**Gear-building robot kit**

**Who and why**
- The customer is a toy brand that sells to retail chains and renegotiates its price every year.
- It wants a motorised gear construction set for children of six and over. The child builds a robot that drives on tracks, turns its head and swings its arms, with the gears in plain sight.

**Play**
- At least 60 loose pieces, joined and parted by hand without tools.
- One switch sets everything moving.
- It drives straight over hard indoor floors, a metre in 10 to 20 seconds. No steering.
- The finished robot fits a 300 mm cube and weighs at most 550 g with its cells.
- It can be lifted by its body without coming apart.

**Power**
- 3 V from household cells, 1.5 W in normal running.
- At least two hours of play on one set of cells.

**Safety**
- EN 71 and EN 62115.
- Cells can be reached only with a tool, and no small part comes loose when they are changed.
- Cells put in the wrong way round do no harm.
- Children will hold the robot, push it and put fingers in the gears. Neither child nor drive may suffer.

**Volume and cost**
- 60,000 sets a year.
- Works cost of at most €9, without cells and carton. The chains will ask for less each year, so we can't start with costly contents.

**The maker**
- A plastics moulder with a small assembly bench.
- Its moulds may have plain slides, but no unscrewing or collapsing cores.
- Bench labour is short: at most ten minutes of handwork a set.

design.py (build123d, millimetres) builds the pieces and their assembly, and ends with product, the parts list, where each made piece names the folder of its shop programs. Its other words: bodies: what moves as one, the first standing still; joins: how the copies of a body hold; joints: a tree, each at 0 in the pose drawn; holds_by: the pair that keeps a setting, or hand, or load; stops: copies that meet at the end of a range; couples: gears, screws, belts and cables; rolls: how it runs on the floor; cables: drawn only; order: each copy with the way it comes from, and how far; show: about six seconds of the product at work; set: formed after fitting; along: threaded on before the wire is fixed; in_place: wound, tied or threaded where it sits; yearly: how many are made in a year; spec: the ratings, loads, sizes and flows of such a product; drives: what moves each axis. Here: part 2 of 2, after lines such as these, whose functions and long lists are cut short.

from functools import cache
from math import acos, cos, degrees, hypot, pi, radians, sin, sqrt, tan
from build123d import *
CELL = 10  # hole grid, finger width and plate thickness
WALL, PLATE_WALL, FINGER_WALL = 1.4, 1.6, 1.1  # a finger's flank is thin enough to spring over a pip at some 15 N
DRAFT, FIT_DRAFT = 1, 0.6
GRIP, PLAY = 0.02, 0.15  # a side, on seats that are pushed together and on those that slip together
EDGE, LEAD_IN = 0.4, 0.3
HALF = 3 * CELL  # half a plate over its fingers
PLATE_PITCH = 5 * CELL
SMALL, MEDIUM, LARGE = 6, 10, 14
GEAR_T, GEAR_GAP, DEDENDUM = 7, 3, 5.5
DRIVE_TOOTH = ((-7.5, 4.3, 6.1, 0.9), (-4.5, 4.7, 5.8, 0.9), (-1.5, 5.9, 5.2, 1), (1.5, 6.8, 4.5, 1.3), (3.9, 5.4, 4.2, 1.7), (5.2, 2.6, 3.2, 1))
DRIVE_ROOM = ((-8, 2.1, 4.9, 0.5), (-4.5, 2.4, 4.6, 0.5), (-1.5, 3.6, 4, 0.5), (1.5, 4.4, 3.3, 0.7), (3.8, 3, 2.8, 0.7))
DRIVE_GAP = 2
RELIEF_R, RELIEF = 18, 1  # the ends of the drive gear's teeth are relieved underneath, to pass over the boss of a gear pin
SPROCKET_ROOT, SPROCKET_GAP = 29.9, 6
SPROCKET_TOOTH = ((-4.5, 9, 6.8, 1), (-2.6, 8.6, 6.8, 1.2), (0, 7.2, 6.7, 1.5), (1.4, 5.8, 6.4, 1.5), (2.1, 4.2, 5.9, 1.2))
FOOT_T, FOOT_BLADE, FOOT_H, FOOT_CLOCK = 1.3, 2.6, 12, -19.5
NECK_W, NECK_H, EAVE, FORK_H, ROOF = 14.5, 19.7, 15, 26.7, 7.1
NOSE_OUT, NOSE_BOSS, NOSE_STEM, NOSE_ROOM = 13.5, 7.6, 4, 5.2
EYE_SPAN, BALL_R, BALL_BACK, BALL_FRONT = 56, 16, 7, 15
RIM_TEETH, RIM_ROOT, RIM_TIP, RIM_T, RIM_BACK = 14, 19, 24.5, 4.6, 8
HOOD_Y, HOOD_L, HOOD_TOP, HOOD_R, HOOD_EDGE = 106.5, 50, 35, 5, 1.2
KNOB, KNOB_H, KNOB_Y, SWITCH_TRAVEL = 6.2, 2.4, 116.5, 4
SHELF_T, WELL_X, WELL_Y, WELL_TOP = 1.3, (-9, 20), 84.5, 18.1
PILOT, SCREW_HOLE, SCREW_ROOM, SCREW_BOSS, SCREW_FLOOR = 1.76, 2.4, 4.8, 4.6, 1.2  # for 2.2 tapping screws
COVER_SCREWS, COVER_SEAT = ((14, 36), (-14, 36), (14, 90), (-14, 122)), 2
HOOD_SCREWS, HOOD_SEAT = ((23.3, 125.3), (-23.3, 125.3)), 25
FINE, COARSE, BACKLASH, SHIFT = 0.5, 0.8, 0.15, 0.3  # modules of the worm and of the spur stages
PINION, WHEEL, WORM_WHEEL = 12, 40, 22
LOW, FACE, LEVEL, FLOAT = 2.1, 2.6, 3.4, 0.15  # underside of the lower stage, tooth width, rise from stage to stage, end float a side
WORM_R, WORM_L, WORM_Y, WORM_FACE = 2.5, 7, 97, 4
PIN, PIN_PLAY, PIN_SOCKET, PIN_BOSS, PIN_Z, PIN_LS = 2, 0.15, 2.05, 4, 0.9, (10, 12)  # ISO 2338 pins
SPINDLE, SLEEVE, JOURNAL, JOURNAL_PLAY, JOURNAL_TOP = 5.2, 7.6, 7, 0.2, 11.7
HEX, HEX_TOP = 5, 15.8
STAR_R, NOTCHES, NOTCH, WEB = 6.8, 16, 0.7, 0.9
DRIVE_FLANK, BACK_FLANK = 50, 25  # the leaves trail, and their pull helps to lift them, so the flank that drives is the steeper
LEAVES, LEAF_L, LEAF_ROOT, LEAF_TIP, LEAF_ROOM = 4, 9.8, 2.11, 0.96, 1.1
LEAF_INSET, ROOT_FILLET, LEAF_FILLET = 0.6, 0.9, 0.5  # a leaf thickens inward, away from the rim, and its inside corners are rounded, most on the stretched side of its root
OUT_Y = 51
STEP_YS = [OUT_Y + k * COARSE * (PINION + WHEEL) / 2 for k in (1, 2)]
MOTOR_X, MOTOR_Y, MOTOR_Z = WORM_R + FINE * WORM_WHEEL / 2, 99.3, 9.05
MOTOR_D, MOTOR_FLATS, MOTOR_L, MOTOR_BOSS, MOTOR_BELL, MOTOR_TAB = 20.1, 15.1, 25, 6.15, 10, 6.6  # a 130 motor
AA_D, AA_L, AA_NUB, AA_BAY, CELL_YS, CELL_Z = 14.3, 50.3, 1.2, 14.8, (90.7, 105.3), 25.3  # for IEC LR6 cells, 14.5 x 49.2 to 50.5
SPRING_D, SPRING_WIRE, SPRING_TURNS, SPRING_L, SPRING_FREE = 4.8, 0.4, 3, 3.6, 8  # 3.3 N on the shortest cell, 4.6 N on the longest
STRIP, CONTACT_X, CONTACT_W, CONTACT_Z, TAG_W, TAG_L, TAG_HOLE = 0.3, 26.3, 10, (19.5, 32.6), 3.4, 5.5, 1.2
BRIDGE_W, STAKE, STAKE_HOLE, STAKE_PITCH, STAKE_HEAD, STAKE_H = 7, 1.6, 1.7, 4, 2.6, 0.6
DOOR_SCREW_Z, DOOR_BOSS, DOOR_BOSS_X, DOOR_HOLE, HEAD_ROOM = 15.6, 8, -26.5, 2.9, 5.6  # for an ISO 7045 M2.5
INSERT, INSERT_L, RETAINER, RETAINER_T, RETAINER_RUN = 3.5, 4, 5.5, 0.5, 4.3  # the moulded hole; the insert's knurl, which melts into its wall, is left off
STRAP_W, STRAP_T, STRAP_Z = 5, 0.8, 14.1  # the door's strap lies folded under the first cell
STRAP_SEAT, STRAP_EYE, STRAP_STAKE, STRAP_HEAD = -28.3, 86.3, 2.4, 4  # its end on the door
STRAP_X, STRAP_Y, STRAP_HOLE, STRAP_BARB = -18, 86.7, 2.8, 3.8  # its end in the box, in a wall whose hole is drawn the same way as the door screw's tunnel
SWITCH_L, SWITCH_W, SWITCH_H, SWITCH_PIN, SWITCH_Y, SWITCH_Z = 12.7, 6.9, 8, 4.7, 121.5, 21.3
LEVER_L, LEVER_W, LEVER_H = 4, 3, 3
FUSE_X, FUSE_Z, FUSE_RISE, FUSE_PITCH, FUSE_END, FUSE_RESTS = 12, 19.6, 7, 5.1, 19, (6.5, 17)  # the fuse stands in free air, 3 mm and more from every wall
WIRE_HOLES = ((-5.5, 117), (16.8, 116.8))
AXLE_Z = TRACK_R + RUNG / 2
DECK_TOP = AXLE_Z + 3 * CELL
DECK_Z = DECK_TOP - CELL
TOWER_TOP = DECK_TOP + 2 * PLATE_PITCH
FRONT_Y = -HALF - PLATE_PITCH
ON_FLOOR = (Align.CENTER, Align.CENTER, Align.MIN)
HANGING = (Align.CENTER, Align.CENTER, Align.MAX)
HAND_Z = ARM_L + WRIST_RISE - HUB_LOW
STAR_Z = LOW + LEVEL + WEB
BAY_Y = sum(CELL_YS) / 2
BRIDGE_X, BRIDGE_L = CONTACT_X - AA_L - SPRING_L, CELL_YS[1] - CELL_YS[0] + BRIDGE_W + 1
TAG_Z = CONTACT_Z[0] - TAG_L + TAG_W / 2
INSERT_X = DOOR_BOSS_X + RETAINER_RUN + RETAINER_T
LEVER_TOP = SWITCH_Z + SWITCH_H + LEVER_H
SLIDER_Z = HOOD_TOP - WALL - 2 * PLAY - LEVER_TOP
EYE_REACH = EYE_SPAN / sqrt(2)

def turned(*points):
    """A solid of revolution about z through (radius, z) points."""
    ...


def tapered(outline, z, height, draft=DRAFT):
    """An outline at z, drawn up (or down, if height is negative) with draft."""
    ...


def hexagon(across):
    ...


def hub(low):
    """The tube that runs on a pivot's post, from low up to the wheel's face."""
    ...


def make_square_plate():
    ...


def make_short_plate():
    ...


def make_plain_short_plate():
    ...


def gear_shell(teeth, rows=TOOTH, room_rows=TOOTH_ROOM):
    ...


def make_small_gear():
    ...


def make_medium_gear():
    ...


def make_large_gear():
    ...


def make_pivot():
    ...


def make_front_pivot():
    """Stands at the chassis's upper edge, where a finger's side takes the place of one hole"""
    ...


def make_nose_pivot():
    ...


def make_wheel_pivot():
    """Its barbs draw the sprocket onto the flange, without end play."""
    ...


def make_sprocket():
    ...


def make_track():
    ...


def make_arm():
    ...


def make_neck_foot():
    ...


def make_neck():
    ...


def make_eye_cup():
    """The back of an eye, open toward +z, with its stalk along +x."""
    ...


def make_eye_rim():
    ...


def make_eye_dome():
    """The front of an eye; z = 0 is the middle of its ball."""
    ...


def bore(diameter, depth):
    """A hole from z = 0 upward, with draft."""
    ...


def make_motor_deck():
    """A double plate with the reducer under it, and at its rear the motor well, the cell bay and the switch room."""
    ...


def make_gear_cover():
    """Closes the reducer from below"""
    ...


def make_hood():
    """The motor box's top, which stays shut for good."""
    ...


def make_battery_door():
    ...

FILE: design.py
@cache
def make_door_strap():
    """Ties the door to the box. It is moulded flat, and drawn as it lies folded behind the shut door."""
    leg, flange_r, neck, tip = STRAP_SEAT + STRAP_T / 2, STRAP_W / 2 + 0.1, STRAP_HOLE / 2 + GRIP, WALL + 5
    folds = ((leg, 84.1), (leg, 89.1), (-25.2, 89.1), (-25.2, 84.3), (-21.8, 84.3), (-21.8, STRAP_Y), (STRAP_X - 0.6, STRAP_Y))
    plug = turned((0, -1), (flange_r, -1), (flange_r, 0), (neck, 0), (neck, WALL), (STRAP_BARB / 2, WALL), (0.8, tip), (0, tip))
    with BuildPart() as part:
        with BuildSketch(Plane.XY.offset(STRAP_Z)) as band:
            for (x0, y0), (x1, y1) in zip(folds, folds[1:]):
                with Locations(((x0 + x1) / 2, (y0 + y1) / 2)):
                    Rectangle(abs(x1 - x0) + STRAP_T, abs(y1 - y0) + STRAP_T)
            fillet(band.vertices(), STRAP_T / 3)
        extrude(amount=STRAP_W / 2, both=True)
        with Locations(Location((STRAP_SEAT, STRAP_EYE, STRAP_Z), (0, 90, 0))):  # the eye for the door's stake
            Cylinder(STRAP_STAKE / 2 + 0.05, STRAP_T, align=ON_FLOOR, mode=Mode.SUBTRACT)
        with Locations(Location((STRAP_X, STRAP_Y, STRAP_Z), (0, 90, 0))):  # the barb, with a tip for the pliers
            add(plug)
    return part.part


@cache
def make_knob():
    """z = 0 is the top of the switch's lever, and the lever stands at the origin."""
    out = KNOB_Y - (SWITCH_Y - SWITCH_TRAVEL / 2)
    top = HOOD_TOP + KNOB_H - LEVER_TOP
    with BuildPart() as part:
        with Locations((0, out, SLIDER_Z)):
            Cone(KNOB / 2, KNOB / 2 - 0.1, top - SLIDER_Z, align=ON_FLOOR)
        fillet(part.edges().group_by(Axis.Z)[-1], 1.4)
        with Locations((0, out, SLIDER_Z)):  # a slider that covers the slot from below
            Box(KNOB + 2, KNOB + 2 * SWITCH_TRAVEL + 1, 1.2, align=HANGING)
        with Locations((0, 0, SLIDER_Z)):  # the lever's socket, which also keeps the switch down
            Box(LEVER_W + 2.4, LEVER_L + 2.4, 3.8, align=HANGING)
        Box(LEVER_W - 2 * GRIP, LEVER_L - 2 * GRIP, LEVER_H, align=HANGING, mode=Mode.SUBTRACT)
        with Locations((0, out - 1.05, SLIDER_Z - 1.2)):  # cores out the button
            Cone(0.8, 0.75, top - SLIDER_Z - 0.4, align=ON_FLOOR, mode=Mode.SUBTRACT)
    return part.part


# ---------------------------------------------------------------- reducer

def involute(teeth, module, shift=0, backlash=BACKLASH):
    """Spur teeth of 20 degrees, with one tooth on +x."""
    pitch = module * teeth / 2
    base, tip, root = pitch * cos(radians(20)), pitch + (1 + shift) * module, pitch - (1.25 - shift) * module
    thickness = module * (pi / 2 + 2 * shift * tan(radians(20))) - backlash / 2
    roll = lambda r: tan(acos(min(base / r, 1))) - acos(min(base / r, 1))
    half = lambda r: degrees(thickness / 2 / pitch + roll(pitch) - roll(r))
    at = lambda r, angle: Vector(r, 0).rotate(Axis.Z, angle)
    low = max(base, root + 0.1)
    with BuildSketch() as one:
        with BuildLine():
            for way in (-1, 1):
                ThreePointArc(*[at(r, way * half(r)) for r in (low, (low + tip) / 2, tip)])
            Line(at(tip, -half(tip)), at(tip, half(tip)))
            Polyline(at(low, half(low)), at(root - 0.2, half(low)), at(root - 0.2, -half(low)), at(low, -half(low)))
        make_face()
    with BuildSketch() as outline:
        Circle(root)
        with PolarLocations(0, teeth):
            add(one.sketch)
    return outline.sketch


@cache
def make_step_gear():
    wheel, pinion = tapered(involute(WHEEL, COARSE, -SHIFT), 0, FACE, 0), tapered(involute(PINION, COARSE, SHIFT), FACE, LEVEL, 0)
    with BuildPart() as part:
        add([wheel, pinion])
        Cylinder((PIN + PIN_PLAY) / 2, CELL, align=ON_FLOOR, mode=Mode.SUBTRACT)
    return part.part


@cache
def make_worm_wheel():
    pinion = tapered(involute(PINION, COARSE, SHIFT), 0, LEVEL, 0)
    wheel = tapered(involute(WORM_WHEEL, FINE, backlash=0.2), LEVEL, MOTOR_Z + WORM_FACE / 2 - LOW - LEVEL, 0)
    with BuildPart() as part:
        add([pinion, wheel])
        Cylinder((PIN + PIN_PLAY) / 2, 2 * CELL, align=ON_FLOOR, mode=Mode.SUBTRACT)
    return part.part


def vee(out):
    """The corners of a clutch notch on +x, whose flanks run so far out from its bottom."""
    ahead, behind = (out / tan(radians(slope)) for slope in (DRIVE_FLANK, BACK_FLANK))
    return (STAR_R - NOTCH + out, ahead), (STAR_R - NOTCH, 0), (STAR_R - NOTCH + out, -behind)


@cache
def make_output_wheel():
    """Turns on the clutch hub's spindle, and drives it through four leaves; z = 0 is the deck's underside."""
    low, face = LOW + LEVEL, STAR_R + 0.3
    wheel, nose = tapered(involute(WHEEL, COARSE, -SHIFT), low, FACE, 0), vee(face - STAR_R + NOTCH)
    sleeve = turned((0, WALL + FLOAT), (SLEEVE / 2 - 0.1, WALL + FLOAT), (SLEEVE / 2, low), (0, low))
    end, root, inner = nose[-1][1], face - LEAF_INSET, STAR_R - NOTCH - 1
    with BuildSketch() as leaf:
        Polygon((root, LEAF_L), *nose, (face + LEAF_TIP, end), (root + LEAF_ROOT, LEAF_L), align=None)
        fillet(leaf.vertices().sort_by_distance(nose[0])[0], LEAF_FILLET)
    with BuildSketch() as room:
        with Locations((inner, end - LEAF_ROOM)):
            RectangleRounded(root + LEAF_ROOT + LEAF_ROOM - inner, LEAF_L + LEAF_ROOM - end, LEAF_FILLET, align=(Align.MIN, Align.MIN))
        add(leaf.sketch, mode=Mode.SUBTRACT)
        for x, radius in ((root, ROOT_FILLET), (root + LEAF_ROOT, LEAF_FILLET)):
            fillet(room.vertices().sort_by_distance((x, LEAF_L))[0], radius)
    with BuildPart() as part:
        add([wheel, sleeve])
        with BuildSketch(Plane.XY.offset(STAR_Z)):  # the star's recess, into which the leaves' noses stand
            Circle(face)
            with PolarLocations(0, LEAVES):
                add(leaf.sketch, mode=Mode.SUBTRACT)
        extrude(amount=FACE, mode=Mode.SUBTRACT)
        with BuildSketch(Plane.XY.offset(low)):  # a window round each leaf
            with PolarLocations(0, LEAVES):
                add(room.sketch)
        extrude(amount=FACE, mode=Mode.SUBTRACT)
        Cylinder((SPINDLE + JOURNAL_PLAY) / 2, CELL, align=ON_FLOOR, mode=Mode.SUBTRACT)
    return part.part


@cache
def make_clutch_hub():
    """The output shaft: it runs in the cover and in the deck, and ends in a hexagon for the drive gear."""
    over = CELL - WALL - FLOAT
    shaft = turned((0, 0.2), (SPINDLE / 2 - LEAD_IN, 0.2), (SPINDLE / 2, 0.2 + LEAD_IN), (SPINDLE / 2, STAR_Z), (STAR_R - 2, STAR_Z), (STAR_R - 2, over), (JOURNAL / 2, over),
                   (JOURNAL / 2, JOURNAL_TOP), (0, JOURNAL_TOP))
    post, core = tapered(hexagon(HEX), JOURNAL_TOP, HEX_TOP - JOURNAL_TOP, FIT_DRAFT), bore(SPINDLE / 2, CELL - 0.5)
    with BuildPart() as part:
        with BuildSketch(Plane.XY.offset(STAR_Z)):
            Circle(STAR_R)
            with PolarLocations(0, NOTCHES):
                Polygon(*vee(NOTCH), align=None, mode=Mode.SUBTRACT)
        extrude(amount=FACE - WEB)
        add([shaft, post])
        add(core, mode=Mode.SUBTRACT)
        Cylinder(PILOT / 2, HEX_TOP, align=ON_FLOOR, mode=Mode.SUBTRACT)
    return part.part


@cache
def make_drive_gear():
    """Its hexagon takes the torque, and a sunk screw draws it onto the end of the clutch hub."""
    floor = HEX_TOP - CELL - DRIVE_GAP
    shell, tube, socket = gear_shell(SMALL, DRIVE_TOOTH, DRIVE_ROOM), hub(0), tapered(hexagon(HEX + 0.1), 0, floor, FIT_DRAFT)
    relief = turned((RELIEF_R - RELIEF, 0), (HALF, 0), (HALF, RELIEF), (RELIEF_R, RELIEF))
    with BuildPart() as part:
        add([shell, tube])
        add([socket, relief], mode=Mode.SUBTRACT)
        Cylinder(SCREW_HOLE / 2, GEAR_T, align=ON_FLOOR, mode=Mode.SUBTRACT)
        with Locations((0, 0, floor + SCREW_FLOOR)):
            Cylinder(SCREW_ROOM / 2, GEAR_T, align=ON_FLOOR, mode=Mode.SUBTRACT)
    return part.part


@cache
def make_worm():
    """One right-hand start."""
    lead, tip, root = pi * FINE, WORM_R + FINE, WORM_R - 1.25 * FINE
    width = lambda r: lead / 4 + BACKLASH / 3 + (r - WORM_R) * tan(radians(20))
    first = WORM_Y - STEP_YS[1] - 2 * lead
    with BuildPart() as groove:
        with BuildLine():
            Helix(lead, lead, WORM_R)
        with BuildSketch(Plane.XZ):
            Polygon((root, -width(root)), (tip + 0.1, -width(tip + 0.1)), (tip + 0.1, width(tip + 0.1)), (root, width(root)), align=None)
        sweep(is_frenet=True)
    with BuildPart() as part:
        Cylinder(tip, WORM_L, align=ON_FLOOR, rotation=(0, 0, 45))
        for k in range(-2, 4):
            with Locations((0, 0, first + k * lead)):
                add(groove.part, mode=Mode.SUBTRACT)
        Cylinder(PIN / 2 - GRIP, WORM_L, align=ON_FLOOR, mode=Mode.SUBTRACT)
    return part.part


# ---------------------------------------------------------------- cell contacts

def contact_outline():
    """A plate with a solder tag under it: corners as y and height."""
    low, high = CONTACT_Z
    corners = ((TAG_W / 2, low - TAG_L), (TAG_W / 2, low), (CONTACT_W / 2, low), (CONTACT_W / 2, high))
    return [(side * y, z) for side in (1, -1) for y, z in corners[::side]]


@cache
def make_cell_contact():
    with BuildPart() as part:
        with BuildSketch() as blank:
            Polygon(*contact_outline(), align=None)
            fillet(blank.vertices(), STRIP)
            with Locations((0, TAG_Z)):
                Circle(TAG_HOLE / 2, mode=Mode.SUBTRACT)
        extrude(amount=STRIP)
    return part.part


@cache
def make_bridge_contact():
    with BuildPart() as part:
        with BuildSketch():
            RectangleRounded(BRIDGE_L, BRIDGE_W, 1)
            with GridLocations(STAKE_PITCH, 0, 2, 1):
                Circle(STAKE_HOLE / 2, mode=Mode.SUBTRACT)
        extrude(amount=STRIP)
    return part.part


@cache
def make_cell_spring():
    with BuildPart() as part:
        Cylinder(SPRING_D / 2, SPRING_L, align=ON_FLOOR)
        Cylinder(SPRING_D / 2 - SPRING_WIRE, SPRING_L, align=ON_FLOOR, mode=Mode.SUBTRACT)
    return part.part


# ---------------------------------------------------------------- bought parts

def motor_can(width, top, length):
    with BuildPart() as part:
        with Locations((0, 0, top)):
            Cylinder(width / 2, length, align=HANGING)
            Box(width, MOTOR_FLATS + width - MOTOR_D, length, align=HANGING, mode=Mode.INTERSECT)
    return part.part


def make_motor():
    can, cap = motor_can(MOTOR_D, 0, MOTOR_L - 5), motor_can(MOTOR_D - 1, 5 - MOTOR_L, 5)
    with BuildPart() as part:
        add(can)
        fillet(part.faces().sort_by(Axis.Z)[-1].edges(), 0.9)
        add(cap)
        Cylinder(MOTOR_BOSS / 2, 1.7, align=ON_FLOOR)
        Cylinder(PIN / 2 + 0.02, 5.2, mode=Mode.SUBTRACT)
        with Locations((0, 0, -MOTOR_L)):
            Cylinder(MOTOR_BELL / 2, 2.3, align=HANGING)
            with GridLocations(2 * MOTOR_TAB, 0, 2, 1):
                Box(0.4, 2, 3, align=HANGING)  # terminals
    return part.part


def make_motor_shaft():
    with BuildPart() as part:
        with Locations((0, 0, -2.5)):
            Cylinder(PIN / 2, 11.9, align=ON_FLOOR)
        chamfer(part.edges().group_by(Axis.Z)[-1], 0.2)
    return part.part


def make_capacitor():
    """A disc whose leads reach out to the motor's terminals."""
    with BuildPart() as part:
        with Locations((MOTOR_TAB, 0.2)):
            Cylinder(2, 1.6)
        with Locations((0, -1.25)):
            Box(2 * MOTOR_TAB + 0.4, 0.5, 0.5)
        with Locations((MOTOR_TAB, -1), (-MOTOR_TAB, -1)):
            Box(0.4, 1.8, 0.5, align=(Align.CENTER, Align.MAX, Align.CENTER))
    return part.part


def make_fuse():
    """A resettable disc fuse on two legs, which are bent outward; the longer one ends at the origin."""
    with BuildPart() as part:
        with Locations((FUSE_X, 0, FUSE_RISE)):
            Cylinder(3.95, 3.1, rotation=(90, 0, 0))
        for leg, end in ((FUSE_X - FUSE_PITCH / 2, 0), (FUSE_X + FUSE_PITCH / 2, FUSE_END)):
            with Locations((leg, 0, -0.25)):
                Box(0.5, 0.5, FUSE_RISE, align=ON_FLOOR)
            with Locations(((leg + end) / 2, 0)):
                Box(abs(leg - end), 0.5, 0.5)
        Box(0.5, 0.5, 1.5, align=(Align.MIN, Align.CENTER, Align.MIN))  # bent up along the terminal
    return part.part


def make_switch_body():
    with BuildPart() as part:
        Box(SWITCH_L - 0.4, SWITCH_W - 0.4, SWITCH_H, align=ON_FLOOR)
        with Locations((0, 0, SWITCH_H)):
            Box(SWITCH_L, SWITCH_W, SWITCH_H - 0.8, align=HANGING)  # steel frame
            Box(LEVER_L + SWITCH_TRAVEL + 0.2, LEVER_W + 0.2, 2, mode=Mode.SUBTRACT)
        with GridLocations(SWITCH_PIN, 0, 3, 1):
            Box(1.2, 0.4, 3, align=HANGING)
    return part.part


def make_switch_lever():
    with BuildPart() as part:
        with Locations((-SWITCH_TRAVEL / 2, 0, SWITCH_H + LEVER_H)):
            Box(LEVER_L, LEVER_W, LEVER_H + 0.95, align=HANGING)
    return part.part


def make_cell():
    r, can = AA_D / 2, AA_L - AA_NUB
    return turned((0, 0), (r - 0.4, 0), (r, 0.5), (r, can - 0.5), (r - 0.4, can), (2.55, can), (2.55, AA_L), (0, AA_L))


def make_pin(length):
    r = PIN / 2
    return turned((0, 0), (r - 0.2, 0), (r, 0.2), (r, length - 0.2), (r - 0.2, length), (0, length))


def pan_screw(shank, head, height):
    with BuildPart() as part:
        add(shank)
        Cylinder(head / 2, height, align=ON_FLOOR)
        fillet(part.edges().group_by(Axis.Z)[-1], height / 2)
        with Locations((0, 0, height)):
            for angle in (0, 90):
                Box(head / 2, 0.5, height, rotation=(0, 0, angle), mode=Mode.SUBTRACT)  # cross recess
    return part.part


def make_tapping_screw():
    return pan_screw(turned((0, 0), (1.1, 0), (1.1, -4.74), (0.2, -6.5), (0, -6.5)), 4.2, 1.8)


def make_door_screw():
    return pan_screw(turned((0, 0), (1.25, 0), (1.25, -9.7), (0.95, -10), (0, -10)), 5, 2.1)


def make_insert():
    return turned((1.25, 0), (INSERT / 2, 0), (INSERT / 2, -INSERT_L), (1.25, -INSERT_L))


def make_retainer():
    return turned((1.25, 0), (RETAINER / 2, 0), (RETAINER / 2, RETAINER_T), (1.25, RETAINER_T))


# ---------------------------------------------------------------- where things stand

# each side of the robot: the way to the right as one looks at it, and the way out of it
SIDES = {"front": ((1, 0, 0), (0, -1, 0)), "back": ((-1, 0, 0), (0, 1, 0)), "near": ((0, 1, 0), (1, 0, 0)), "far": ((0, -1, 0), (-1, 0, 0)), "top": ((1, 0, 0), (0, 0, 1))}


def on(side, spot, out=0, turn=0):
    """A place on one of the robot's faces, so far out of it and turned about its normal."""
    return Plane(spot, *SIDES[side]).location * Location((0, 0, out), (0, 0, turn))


LOWER_Z, UPPER_Z, CHASSIS_Z = DECK_TOP + 2 * CELL, TOWER_TOP - HALF, DECK_TOP - 2 * CELL
LOWER_GEAR_Z, UPPER_GEAR_Z = LOWER_Z + CELL, UPPER_Z + CELL
DRIVE_TURN = -25.5
in_mesh = lambda turn: (270 + 180 / PINION - (turn - 90) * WHEEL / PINION) % 360  # how a pinion stands behind a wheel that is so far turned
STEP_TURN = in_mesh(DRIVE_TURN)
WORM_WHEEL_TURN = in_mesh(STEP_TURN)

# joint: copy, teeth, side, place on that side, angle, the joint that drives it
GEARS = {
    "drive": ("Drive gear-1", SMALL, "top", (0, OUT_Y, DECK_TOP), DRIVE_TURN, None),
    "lower back gear": ("Green gear-1", MEDIUM, "back", (CELL, HALF, LOWER_GEAR_Z), -15.5, "drive"),
    "upper back gear": ("Red gear-1", MEDIUM, "back", (0, HALF, UPPER_GEAR_Z), 10.5, "lower back gear"),
    "head": ("Head gear-1", LARGE, "top", (0, 0, TOWER_TOP), FOOT_CLOCK, "upper back gear"),
    "upper chest gear": ("Red gear-2", MEDIUM, "front", (0, -HALF, UPPER_GEAR_Z), 9.5, "head"),
    "lower chest gear": ("Green gear-2", MEDIUM, "front", (0, -HALF, LOWER_GEAR_Z), 8, "upper chest gear"),
    "bonnet gear": ("Yellow gear-1", MEDIUM, "top", (0, FRONT_Y + 2 * CELL, DECK_TOP), -25, "lower chest gear"),
    "front gear": ("Front gear-1", SMALL, "front", (0, FRONT_Y, DECK_Z), 71.5, "bonnet gear"),
    "near arm": ("Shoulder gear-1", LARGE, "near", (HALF, 0, LOWER_GEAR_Z + CELL), -18.5, "lower back gear"),
    "near idler": ("Purple gear-1", MEDIUM, "near", (HALF, 0, CHASSIS_Z), -27.5, "near arm"),
    "near rear wheel": ("Red gear-3", MEDIUM, "near", (HALF, PLATE_PITCH, AXLE_Z), 22.5, "near idler"),
    "near front wheel": ("Blue gear-1", MEDIUM, "near", (HALF, -PLATE_PITCH, AXLE_Z), -5.5, "near idler"),
    "far upper gear": ("Purple gear-2", MEDIUM, "far", (-HALF, 0, UPPER_GEAR_Z), -9, "head"),
    "far arm": ("Orange gear-1", MEDIUM, "far", (-HALF, 0, LOWER_GEAR_Z), -8.5, "far upper gear"),
    "far idler": ("Purple gear-3", MEDIUM, "far", (-HALF, 0, CHASSIS_Z), -10, "far arm"),
    "far rear wheel": ("Red gear-4", MEDIUM, "far", (-HALF, PLATE_PITCH, AXLE_Z), -22.5, "far idler"),
    "far front wheel": ("Blue gear-2", MEDIUM, "far", (-HALF, -PLATE_PITCH, AXLE_Z), 5.5, "far idler"),
}
PIVOTED = list(GEARS)[1:]
FOUR_PEGGED = [name for name in PIVOTED if name != "front gear"]
WHEELS = [name for name in GEARS if name.endswith("wheel")]
ARMS = {"near arm": (270, 18.5), "far arm": (0, 38)}  # how each arm is turned on its pegs, and its hand on the wrist
TRACK_X = HALF + CELL + SPROCKET_GAP + SPROCKET_TOOTH[0][2] / 2


def gear_at(name, out=None):
    _, _, side, spot, turn, driver = GEARS[name]
    return on(side, spot, out or (GEAR_GAP if driver else DRIVE_GAP), turn)


def pivot_at(name):
    """On the walls a post's slit lies level, so that both its halves bear the meshes above and below."""
    return on(*GEARS[name][2:4], turn=90)


def arm_at(name):
    return gear_at(name, CELL) * Location((0, CELL, 0), (0, 0, ARMS[name][0]))


def boxed(x, y, z):
    """A point of the motor box in the robot's frame."""
    return [x, y, DECK_Z + z]


BOX = Pos(0, 0, DECK_Z)
NECK = Pos(0, 0, TOWER_TOP + CELL + FOOT_T)
FORK = (0, 0, TOWER_TOP + CELL + FOOT_T + FORK_H)
EYES = [on("front", FORK) * Rot(0, 0, angle) * Location((EYE_REACH, 0, 0), (0, 0, 180)) for angle in (45, 135)]
MOTOR = on("front", boxed(MOTOR_X, MOTOR_Y, MOTOR_Z))
SWITCH = Location(boxed(0, SWITCH_Y, SWITCH_Z), (0, 0, 90))
FUSE = (0.2, SWITCH_Y, FUSE_Z)
UPSIDE_DOWN = Rot(180, 0, 0)
ACROSS = lambda x, y, z, way=1: on("near" if way > 0 else "far", boxed(x, y, z))  # along the cells, toward the near side or away from it
SPRING_FEET = ((BRIDGE_X, CELL_YS[0], 1), (CONTACT_X, CELL_YS[1], -1))  # at the two minus poles

if __name__ == "__main__":
    square, short, small, medium, large = make_square_plate(), make_short_plate(), make_small_gear(), make_medium_gear(), make_large_gear()
    cell, tapping_screw = make_cell(), make_tapping_screw()
    assembly = Compound(children=[
        BOX * make_motor_deck(),  # Motor deck-1
        on("near", (HALF, PLATE_PITCH, CHASSIS_Z), -CELL) * short,  # Green short plate-1
        on("far", (-HALF, PLATE_PITCH, CHASSIS_Z), -CELL) * short,  # Green short plate-2
        on("near", (HALF, 0, CHASSIS_Z), -CELL) * short,  # Red short plate-1
        on("far", (-HALF, 0, CHASSIS_Z), -CELL) * short,  # Red short plate-2
        on("near", (HALF, -PLATE_PITCH, CHASSIS_Z), -CELL) * short,  # Orange short plate-1
        on("far", (-HALF, -PLATE_PITCH, CHASSIS_Z), -CELL) * make_plain_short_plate(),  # Plain short plate-1
        on("front", (0, FRONT_Y, CHASSIS_Z), -CELL) * short,  # Yellow short plate-1
        on("top", (0, -PLATE_PITCH, DECK_TOP), -CELL) * square,  # Blue plate-1
        on("front", (0, -HALF, LOWER_Z), -CELL) * square,  # Red plate-1
        on("back", (0, HALF, LOWER_Z), -CELL) * square,  # Red plate-2
        on("near", (HALF, 0, LOWER_Z), -CELL) * square,  # Green plate-1
        on("far", (-HALF, 0, LOWER_Z), -CELL) * square,  # Green plate-2
        on("front", (0, -HALF, UPPER_Z), -CELL) * square,  # Yellow plate-1
        on("back", (0, HALF, UPPER_Z), -CELL, -90) * square,  # Orange plate-1
        on("near", (HALF, 0, UPPER_Z), -CELL) * square,  # Blue plate-2
        on("far", (-HALF, 0, UPPER_Z), -CELL) * square,  # Blue plate-3
        on("top", (0, 0, TOWER_TOP), -CELL) * square,  # Red plate-3
        *[pivot_at(name) * make_pivot() for name in FOUR_PEGGED],  # Pivot
        pivot_at("front gear") * make_front_pivot(),  # Front pivot-1
        gear_at("drive") * make_drive_gear(),  # Drive gear-1
        gear_at("head") * large,  # Head gear-1
        gear_at("near arm") * large,  # Shoulder gear-1
        gear_at("far arm") * medium,  # Orange gear-1
        gear_at("bonnet gear") * medium,  # Yellow gear-1
        gear_at("front gear") * small,  # Front gear-1
        *[gear_at(name) * medium for name in ("lower back gear", "lower chest gear")],  # Green gear
        *[gear_at(name) * medium for name in ("upper back gear", "upper chest gear", "near rear wheel", "far rear wheel")],  # Red gear
        *[gear_at(name) * medium for name in ("near idler", "far upper gear", "far idler")],  # Purple gear
        *[gear_at(name) * medium for name in ("near front wheel", "far front wheel")],  # Blue gear
        *[gear_at(name, CELL) * make_wheel_pivot() for name in WHEELS],  # Wheel pivot
        *[gear_at(name, CELL + SPROCKET_GAP) * make_sprocket() for name in WHEELS],  # Sprocket
        *[on("near", (x, 0, AXLE_Z)) * make_track() for x in (TRACK_X, -TRACK_X)],  # Track
        *[arm_at(name) * make_arm() for name in ARMS],  # Arm
        *[arm_at(name) * Location((0, 0, HAND_Z), (0, 0, ARMS[name][1])) * small for name in ARMS],  # Hand
        Pos(0, 0, TOWER_TOP + CELL) * make_neck_foot(),  # Neck foot-1
        NECK * make_neck(),  # Neck-1
        on("front", FORK, NOSE_OUT, -25) * make_nose_pivot(),  # Nose pivot-1
        on("front", FORK, NOSE_OUT + GEAR_GAP, 90) * small,  # Nose-1
        *[eye * make_eye_cup() for eye in EYES],  # Eye cup
        *[eye * Location((0, 0, RIM_BACK), (0, 0, turn)) * make_eye_rim() for eye, turn in zip(EYES, (13, -7))],  # Eye rim
        *[eye * Pos(0, 0, BALL_FRONT) * make_eye_dome() for eye in EYES],  # Eye dome
        BOX * make_gear_cover(),  # Gear cover-1
        BOX * make_hood(),  # Hood-1
        Pos(boxed(0, SWITCH_Y - SWITCH_TRAVEL / 2, LEVER_TOP)) * make_knob(),  # Knob-1
        Location(boxed(0, OUT_Y, 0), (0, 0, DRIVE_TURN)) * make_output_wheel(),  # Output wheel-1
        Location(boxed(0, OUT_Y, 0), (0, 0, DRIVE_TURN)) * make_clutch_hub(),  # Clutch hub-1
        Pos(boxed(0, OUT_Y, HEX_TOP + SCREW_FLOOR)) * tapping_screw,  # Drive screw-1
        Location(boxed(0, STEP_YS[0], LOW), (0, 0, STEP_TURN)) * make_step_gear(),  # Step gear-1
        Location(boxed(0, STEP_YS[1], LOW), (0, 0, WORM_WHEEL_TURN)) * make_worm_wheel(),  # Worm wheel-1
        MOTOR * Location((0, 0, MOTOR_Y - WORM_Y), (0, 0, WORM_WHEEL * WORM_WHEEL_TURN + 180)) * make_worm(),  # Worm-1
        MOTOR * make_motor(),  # Motor-1
        MOTOR * make_motor_shaft(),  # Motor shaft-1
        MOTOR * Pos(0, 3.8, -MOTOR_L - 2.75) * make_capacitor(),  # Capacitor-1
        Pos(boxed(0, STEP_YS[0], PIN_Z)) * make_pin(PIN_LS[0]),  # Gear pin-1
        Pos(boxed(0, STEP_YS[1], PIN_Z)) * make_pin(PIN_LS[1]),  # Long gear pin-1
        *[Pos(boxed(x, y, COVER_SEAT)) * UPSIDE_DOWN * tapping_screw for x, y in COVER_SCREWS],  # Cover screw
        *[ACROSS(CONTACT_X, y, 0) * make_cell_contact() for y in CELL_YS],  # Cell contact
        ACROSS(BRIDGE_X - STRIP, BAY_Y, CELL_Z) * make_bridge_contact(),  # Bridge contact-1
        *[ACROSS(x, y, CELL_Z, way) * make_cell_spring() for x, y, way in SPRING_FEET],  # Cell spring
        *[ACROSS(x + way * SPRING_L, y, CELL_Z, way) * cell for x, y, way in SPRING_FEET],  # Cell
        SWITCH * make_switch_body(),  # Switch body-1
        SWITCH * make_switch_lever(),  # Switch lever-1
        Pos(boxed(*FUSE)) * make_fuse(),  # Fuse-1
        *[Pos(boxed(x, y, HOOD_SEAT)) * UPSIDE_DOWN * tapping_screw for x, y in HOOD_SCREWS],  # Hood screw
        BOX * make_battery_door(),  # Battery door-1
        BOX * make_door_strap(),  # Door strap-1
        ACROSS(DOOR_BOSS_X - SCREW_FLOOR, BAY_Y, DOOR_SCREW_Z, -1) * make_door_screw(),  # Door screw-1
        ACROSS(INSERT_X, BAY_Y, DOOR_SCREW_Z, -1) * make_retainer(),  # Screw retainer-1
        ACROSS(INSERT_X, BAY_Y, DOOR_SCREW_Z, -1) * make_insert(),  # Insert-1
    ])

# ---------------------------------------------------------------- the product

RED, ORANGE, YELLOW, GREEN, BLUE, PURPLE = "#e01f26", "#f7872a", "#f8e71c", "#5cbf3c", "#2152b0", "#7b2fa3"
ACETAL = "acetal (POM)"


def moulded(folder, colour, material="ABS"):
    return {"folder": folder, "material": material, "finish": f"{colour} plastic"}


def ways(side):
    return list(SIDES[side][1])


def put(copies, way, travel):
    return {"put": [copies] if isinstance(copies, str) else copies, "from": way, "travel": travel}


def pivot_of(name):
    return f"Pivot-{FOUR_PEGGED.index(name) + 1}" if name in FOUR_PEGGED else "Front pivot-1"


def mount(name):
    """The pivot is pegged in, and its gear snapped on."""
    copy, _, side, *_ = GEARS[name]
    return [put(pivot_of(name), ways(side), 15), put(copy, ways(side), 15)]


def lead(colour, *points):
    return {"d": 1, "finish": f"{colour} plastic", "through": [["frame", boxed(*spot), way] for spot, way in points]}


UP, DOWN = [0, 0, 1], [0, 0, -1]
MOTOR_UNIT = {"bought": "small brushed DC motor 130, 3 V, 12000 rpm, knurled shaft", "material": "steel"}
SWITCH_UNIT = {"bought": "slide switch SPDT 3 A, 12.7 x 6.9, 4 mm travel, lever 3"}
PIVOT_PLATES = dict(zip(PIVOTED, ["Red plate-2", "Orange plate-1", "Red plate-3", "Yellow plate-1", "Red plate-1", "Blue plate-1", "Yellow short plate-1", "Green plate-1",
                                  "Red short plate-1", "Green short plate-1", "Orange short plate-1", "Blue plate-3", "Green plate-2", "Red short plate-2",
                                  "Green short plate-2", "Plain short plate-1"]))
FINGER_JOINTS = {
    "Motor deck-1": ["Green short plate-1", "Green short plate-2", "Red plate-2"],
    "Red short plate-1": ["Green plate-1", "Green short plate-1", "Orange short plate-1"],
    "Red short plate-2": ["Green plate-2", "Green short plate-2", "Plain short plate-1"],
    "Yellow short plate-1": ["Blue plate-1", "Orange short plate-1", "Plain short plate-1"],
    "Blue plate-1": ["Orange short plate-1", "Plain short plate-1", "Red plate-1"],
    "Red plate-1": ["Green plate-1", "Green plate-2", "Yellow plate-1"],
    "Red plate-2": ["Green plate-1", "Green plate-2", "Orange plate-1"],
    "Blue plate-2": ["Green plate-1", "Yellow plate-1", "Orange plate-1", "Red plate-3"],
    "Blue plate-3": ["Green plate-2", "Yellow plate-1", "Orange plate-1", "Red plate-3"],
    "Red plate-3": ["Yellow plate-1", "Orange plate-1"],
}
CARRIED = {
    "drive": ["Clutch hub-1", "Output wheel-1", "Drive screw-1"],  # they turn as one until the clutch slips
    "head": ["Neck foot-1", "Neck-1", "Nose pivot-1", *[f"{piece}-{k}" for k in (1, 2) for piece in ("Eye cup", "Eye rim", "Eye dome")]],
    **{name: [f"Arm-{k}", f"Hand-{k}"] for k, name in enumerate(ARMS, 1)},
    **{name: [f"Wheel pivot-{k}", f"Sprocket-{k}"] for k, name in enumerate(WHEELS, 1)},
}
STAGES = {"second stage": "Step gear-1", "first stage": "Worm wheel-1"}
RATIO = WORM_WHEEL * (WHEEL / PINION) ** 2
MOTOR_RPM, SHOW_TURNS = 10000, 1.5
TAB_Y = MOTOR_Y + MOTOR_L + 2.4
TAG_X = CONTACT_X - 0.5

product = {
    "name": "Gear droid construction set",
    "yearly": 60000,
    "pieces": {
        "Motor deck": moulded("motor_deck", BLUE),
        "Gear cover": moulded("gear_cover", BLUE),
        "Hood": moulded("hood", BLUE),
        "Battery door": {**moulded("battery_door", BLUE), "set": True},
        "Door strap": moulded("door_strap", RED, "TPE"),
        "Knob": moulded("knob", YELLOW),
        **{f"{name} plate": moulded("square_plate", colour) for name, colour in (("Blue", BLUE), ("Red", RED), ("Green", GREEN), ("Yellow", YELLOW), ("Orange", ORANGE))},
        **{f"{name} short plate": moulded("short_plate", colour) for name, colour in (("Red", RED), ("Green", GREEN), ("Yellow", YELLOW), ("Orange", ORANGE))},
        "Plain short plate": moulded("plain_short_plate", ORANGE),
        **{f"{name} gear": moulded("medium_gear", colour)
           for name, colour in (("Blue", BLUE), ("Red", RED), ("Green", GREEN), ("Yellow", YELLOW), ("Orange", ORANGE), ("Purple", PURPLE))},
        "Head gear": moulded("large_gear", BLUE),
        "Shoulder gear": moulded("large_gear", ORANGE),
        "Front gear": moulded("small_gear", ORANGE),
        "Nose": moulded("small_gear", YELLOW),
        "Hand": moulded("small_gear", PURPLE),
        "Drive gear": moulded("drive_gear", YELLOW, ACETAL),
        "Pivot": moulded("pivot", BLUE, ACETAL),
        "Front pivot": moulded("front_pivot", BLUE, ACETAL),
        "Wheel pivot": moulded("wheel_pivot", RED, ACETAL),
        "Nose pivot": moulded("nose_pivot", RED, ACETAL),
        "Sprocket": moulded("sprocket", GREEN),
        "Track": moulded("track", RED, "TPE"),
        "Arm": moulded("arm", YELLOW, ACETAL),
        "Neck foot": moulded("neck_foot", RED),
        "Neck": moulded("neck", "#3faf3e"),
        "Eye cup": moulded("eye_cup", YELLOW),
        "Eye rim": moulded("eye_rim", RED),
        "Eye dome": moulded("eye_dome", YELLOW),
        "Output wheel": moulded("output_wheel", "white", ACETAL),
        "Clutch hub": moulded("clutch_hub", "white", "PA6"),
        "Step gear": moulded("step_gear", "white", ACETAL),
        "Worm wheel": moulded("worm_wheel", "white", ACETAL),
        "Worm": moulded("worm", "white", "PA6"),
        "Cell contact": {"folder": "cell_contact", "material": "steel DC01", "finish": "nickel"},
        "Bridge contact": {"folder": "bridge_contact", "material": "steel DC01", "finish": "nickel"},
        "Cell spring": {"folder": "cell_spring", "material": "spring steel", "finish": "nickel"},
        "Motor": {**MOTOR_UNIT, "finish": "zinc steel", "grams": 16.6},
        "Motor shaft": {**MOTOR_UNIT, "finish": "steel", "grams": 0.27},
        "Switch body": {**SWITCH_UNIT, "material": "zinc steel", "finish": "zinc steel", "grams": 1.54},
        "Switch lever": {**SWITCH_UNIT, "material": "pom", "finish": "black plastic", "grams": 0.3},
        "Capacitor": {"bought": "ceramic disc capacitor 100 nF 50 V", "material": "ceramic", "finish": "brown plastic", "grams": 0.2},
        "Fuse": {"bought": "resettable PTC fuse, holds 0.55 A, trips at 1.1 A, radial", "material": "epoxy", "finish": "yellow plastic", "grams": 0.4},
        "Cell": {"bought": "CELL AA"},
        "Gear pin": {"bought": "ISO2338 2x10"},
        "Long gear pin": {"bought": "ISO2338 2x12"},
        "Cover screw": {"bought": "TAPPING 2.2x6.5"},
        "Drive screw": {"bought": "TAPPING 2.2x6.5"},
        "Hood screw": {"bought": "TAPPING 2.2x6.5"},
        "Door screw": {"bought": "ISO7045 M2.5x10"},
        "Insert": {"bought": "INSERT M2.5x4"},
        "Screw retainer": {"bought": "nylon screw retaining washer M2.5, 5.5 x 0.5", "material": "PA6", "finish": "white plastic", "grams": 0.02},
    },

    "bodies": {
        "frame": ["Motor deck-1"],
        **{name: [row[0], *CARRIED.get(name, [])] for name, row in GEARS.items()},
        **{name: [copy] for name, copy in STAGES.items()},
        "rotor": ["Motor shaft-1", "Worm-1"],
        "nose": ["Nose-1"],
        "switch": ["Switch lever-1", "Knob-1"],
    },
    "joins": [
        *[[one, other, "snap"] for one, others in FINGER_JOINTS.items() for other in others],  # by the pips
        *[[pivot_of(name), plate_, "snap"] for name, plate_ in PIVOT_PLATES.items()],
        [pivot_of("near arm"), "Blue plate-2", "snap"],
        *[[GEARS[name][0], pivot_of(name), "snap"] for name in PIVOTED],
        *[[f"Wheel pivot-{k}", other, "snap"] for k, name in enumerate(WHEELS, 1) for other in (GEARS[name][0], f"Sprocket-{k}")],
        *[[f"Arm-{k}", other, "snap"] for k, name in enumerate(ARMS, 1) for other in (GEARS[name][0], f"Hand-{k}")],
        ["Neck foot-1", "Head gear-1", "snap"], ["Neck-1", "Neck foot-1", "snap"], ["Nose pivot-1", "Neck-1", "snap"], ["Nose-1", "Nose pivot-1", "snap"],
        *[[f"Eye cup-{k}", "Neck-1", "snap"] for k in (1, 2)],
        *[[f"{one}-{k}", f"{other}-{k}", "glue"] for k in (1, 2) for one, other in (("Eye rim", "Eye cup"), ("Eye dome", "Eye rim"))],
        ["Worm-1", "Motor shaft-1", "press"],  # on the shaft's knurl, which is drawn plain
        ["Switch body-1", "Motor deck-1", "press"], ["Knob-1", "Switch lever-1", "press"],  # the fixed hood traps both, and the cell contacts too
        ["Hood-1", "Motor deck-1", "snap"],
        ["Insert-1", "Motor deck-1", "press"],  # knurled and melted in
        ["Battery door-1", "Bridge contact-1", "stake"],
        ["Battery door-1", "Door strap-1", "stake"], ["Door strap-1", "Motor deck-1", "snap"],
        ["Cell spring-1", "Bridge contact-1", "solder"], ["Cell spring-2", "Cell contact-2", "solder"],
        ["Capacitor-1", "Motor-1", "solder"], ["Fuse-1", "Switch body-1", "solder"],
    ],
    "joints": [
        *[{"name": name, "type": "hinge", "on": "frame", "moves": name, "at": list(gear_at(name).position), "axis": ways(row[2])} for name, row in GEARS.items()],
        *[{"name": name, "type": "hinge", "on": "frame", "moves": name, "at": boxed(0, y, CELL / 2), "axis": UP} for name, y in zip(STAGES, STEP_YS)],
        {"name": "rotor", "type": "hinge", "on": "frame", "moves": "rotor", "at": list(MOTOR.position), "axis": ways("front")},
        {"name": "nose", "type": "hinge", "on": "head", "moves": "nose", "at": list(on("front", FORK, NOSE_OUT + GEAR_GAP).position), "axis": ways("front")},
        {"name": "switch", "type": "slide", "on": "frame", "moves": "switch", "at": boxed(0, SWITCH_Y, SWITCH_Z + SWITCH_H), "axis": [0, 1, 0], "range": [0, SWITCH_TRAVEL],
         "holds_by": ["Switch lever-1", "Switch body-1"]},
    ],
    "stops": [{"joint": "switch", "at": end, "between": ["Switch lever-1", "Switch body-1"]} for end in (0, SWITCH_TRAVEL)],
    "couples": [
        {"follows": "first stage", "drive": "rotor", "ratio": 1 / WORM_WHEEL, "between": ["Worm wheel-1", "Worm-1"]},
        {"follows": "second stage", "drive": "first stage", "ratio": -PINION / WHEEL, "between": ["Step gear-1", "Worm wheel-1"]},
        {"follows": "drive", "drive": "second stage", "ratio": -PINION / WHEEL, "between": ["Output wheel-1", "Step gear-1"]},
        *[{"follows": name, "drive": driver, "ratio": -GEARS[driver][1] / teeth, "between": [copy, GEARS[driver][0]]}
          for name, (copy, teeth, *_, driver) in GEARS.items() if driver and not name.endswith("front wheel")],
        {"follows": "near front wheel", "drive": "near rear wheel", "between": ["Sprocket-2", "Sprocket-1"], "belt": "Track-1"},
        {"follows": "far front wheel", "drive": "far rear wheel", "between": ["Sprocket-4", "Sprocket-3"], "belt": "Track-2"},
    ],
    # One motor moves everything, and the robot goes face first. Through 244 to 1, at 37% efficiency, the drive gear gets 41 rpm and 63 mN m, and the tracks run at 83 mm/s.
    # The motor would stall at 317 mN m there; the clutch slips at 150 when the robot is held, with 10 N on the open teeth.
    "drives": [{"joint": "rotor", "by": ["Motor-1", "Motor shaft-1"], "rated": 0.0007, "peak": 0.0035, "speed": MOTOR_RPM * 6}],
    # One rail: 3 V from two AA cells in series, 0.4 A running, and 0.8 A at each click of the slipping clutch. A jam in the reducer (1.45 A) or a short trips the fuse;
    # the 26 AWG leads and the switch bear that. The leads are soldered on the bench, with slack, before contacts, switch and motor go into their seats.
    # Plus contact - red lead - PTC fuse - slide switch (the only stop) - red lead - motor, with 100 nF across it - black lead - minus contact.
    "cables": [
        lead("red", ((TAG_X, CELL_YS[0], TAG_Z), [-1, 0.3, 0]), ((21.6, 96, 13), [0, 1, 0]), ((21.6, 108, 13), [0, 1, 0]), ((23, 114, 15), [0, 1, 0.6]),
             ((22, 118.6, 19), [-0.6, 0.8, 0.3]), ((FUSE[0] + FUSE_END, SWITCH_Y - 0.6, FUSE_Z), [-0.8, 0.6, 0])),
        lead("red", ((-0.7, SWITCH_Y + SWITCH_PIN - 0.3, FUSE_Z), [-1, -0.6, 0]), ((-5.3, 121.5, 20.6), [-0.2, -1, 0]), ((*WIRE_HOLES[0], WELL_TOP - WALL / 2), DOWN),
             ((-5, 120, 11.5), [0, 1, -0.5]), ((MOTOR_X - MOTOR_TAB - 0.6, TAB_Y, MOTOR_Z), [1, 0.2, 0])),
        lead("black", ((MOTOR_X + MOTOR_TAB + 0.6, TAB_Y, MOTOR_Z), [0.5, 0, 1]), ((17, 125.5, 13.6), [0.1, -0.7, 0.7]), ((17.3, 120.5, 15), [0, -1, 0]),
             ((*WIRE_HOLES[1], WELL_TOP - WALL / 2), [0, -0.3, 1]), ((20, 116, 21), [1, 0, 0]), ((24.3, 113.6, 17.5), [0.1, -0.8, -0.6]), ((23.6, 108.5, 15.5), [0, -1, 0]),
             ((TAG_X, CELL_YS[1], TAG_Z), [1, -0.5, 0])),
    ],
    "order": [
        {"put": ["Motor deck-1"]},
        put("Insert-1", ways("far"), 15),
        put("Cell contact-1", UP, 25),
        {"group": "minus contact", "steps": [{"put": ["Cell contact-2"]}, put("Cell spring-2", ways("far"), 10)]},
        put("@minus contact", UP, 25),
        {"group": "switch", "steps": [{"put": ["Switch body-1", "Switch lever-1"]}, put("Fuse-1", ways("near"), 10), put("Knob-1", UP, 10)]},
        put("@switch", UP, 20),
        {"group": "motor", "steps": [{"put": ["Motor-1", "Motor shaft-1"]}, put("Worm-1", ways("front"), 10), put("Capacitor-1", UP, 10)]},
        put("@motor", DOWN, 25),
        put(["Gear pin-1", "Long gear pin-1"], DOWN, 15),
        put("Clutch hub-1", DOWN, 20),
        put("Output wheel-1", DOWN, 15),
        put("Worm wheel-1", DOWN, 15),
        put("Step gear-1", DOWN, 15),
        put("Gear cover-1", DOWN, 15),
        put([f"Cover screw-{k}" for k in range(1, 5)], DOWN, 10),
        put("Drive gear-1", UP, 15),
        put("Drive screw-1", UP, 10),
        *[put(f"Cell-{k}", ways("far"), 60) for k in (1, 2)],
        {"group": "door", "steps": [{"put": ["Battery door-1"]}, put("Door strap-1", ways("near"), 10), put("Bridge contact-1", ways("near"), 10), put("Cell spring-1", ways("near"), 10),
                                    put("Door screw-1", ways("far"), 15), put("Screw retainer-1", ways("near"), 10)]},
        put("@door", ways("far"), 20),  # once the hood is on, the door swings out at the bottom and drops off the tongue
        put("Hood-1", UP, 35),
        put(["Hood screw-1", "Hood screw-2"], DOWN, 35),
        *[put(copy, ways(side), 15) for side, copies in (("near", ("Green short plate-1", "Red short plate-1", "Orange short plate-1")),
                                                         ("far", ("Green short plate-2", "Red short plate-2", "Plain short plate-1"))) for copy in copies],
        put("Blue plate-1", UP, 15),
        put("Yellow short plate-1", ways("front"), 15),
        *mount("bonnet gear"),
        *mount("front gear"),
        {"group": "chest", "steps": [{"put": ["Red plate-1"]}, *mount("lower chest gear")]},
        put("@chest", UP, 25),
        {"group": "back", "steps": [{"put": ["Red plate-2"]}, *mount("lower back gear")]},
        put("@back", UP, 25),
        put("Green plate-1", ways("near"), 15),
        put("Green plate-2", ways("far"), 15),
        put(["Yellow plate-1", "Orange plate-1"], UP, 15),
        put("Blue plate-2", ways("near"), 15),
        put("Blue plate-3", ways("far"), 15),
        put("Red plate-3", UP, 15),
        *[step for name in PIVOTED if name not in ("bonnet gear", "front gear", "lower chest gear", "lower back gear") for step in mount(name)],
        *[put(f"{piece}-{k}", ways(GEARS[name][2]), 15) for k, name in enumerate(WHEELS, 1) for piece in ("Wheel pivot", "Sprocket")],
        {"put": ["Track-1", "Track-2"], "in_place": "wound"},  # closed loops, stretched over the sprockets
        *[put(f"{piece}-{k}", ways(GEARS[name][2]), 10) for k, name in enumerate(ARMS, 1) for piece in ("Arm", "Hand")],
        put("Neck foot-1", UP, 10),
        put("Neck-1", UP, 20),
        *[step for k, side in ((1, 1), (2, -1)) for step in (
            {"group": f"eye {k}", "steps": [{"put": [f"Eye cup-{k}"]}, *[put(f"{piece}-{k}", ways("front"), 10) for piece in ("Eye rim", "Eye dome")]]},
            put(f"@eye {k}", [side, 0, 1], 15))],
        put("Nose pivot-1", ways("front"), 15),
        put("Nose-1", ways("front"), 15),
    ],
    # it runs on its tracks, and all four sprockets are driven
    "rolls": {"along": [0, -1, 0], "wheels": [[name, f"Sprocket-{k}"] for k, name in enumerate(WHEELS, 1)], "driven_by": "near rear wheel"},
    "show": [{"move": {"switch": SWITCH_TRAVEL}, "seconds": 0.4}, {"move": {"rotor": round(SHOW_TURNS * 360 * RATIO * LARGE / SMALL)}, "seconds": 5.1, "steady": True}, {"move": {"switch": 0}, "seconds": 0.4}],
    "spec": {"grams": 460, "volts": 3, "watts": 1.5, "loads": [{"joint": "drive", "newton_metres": 0.217}]},
}
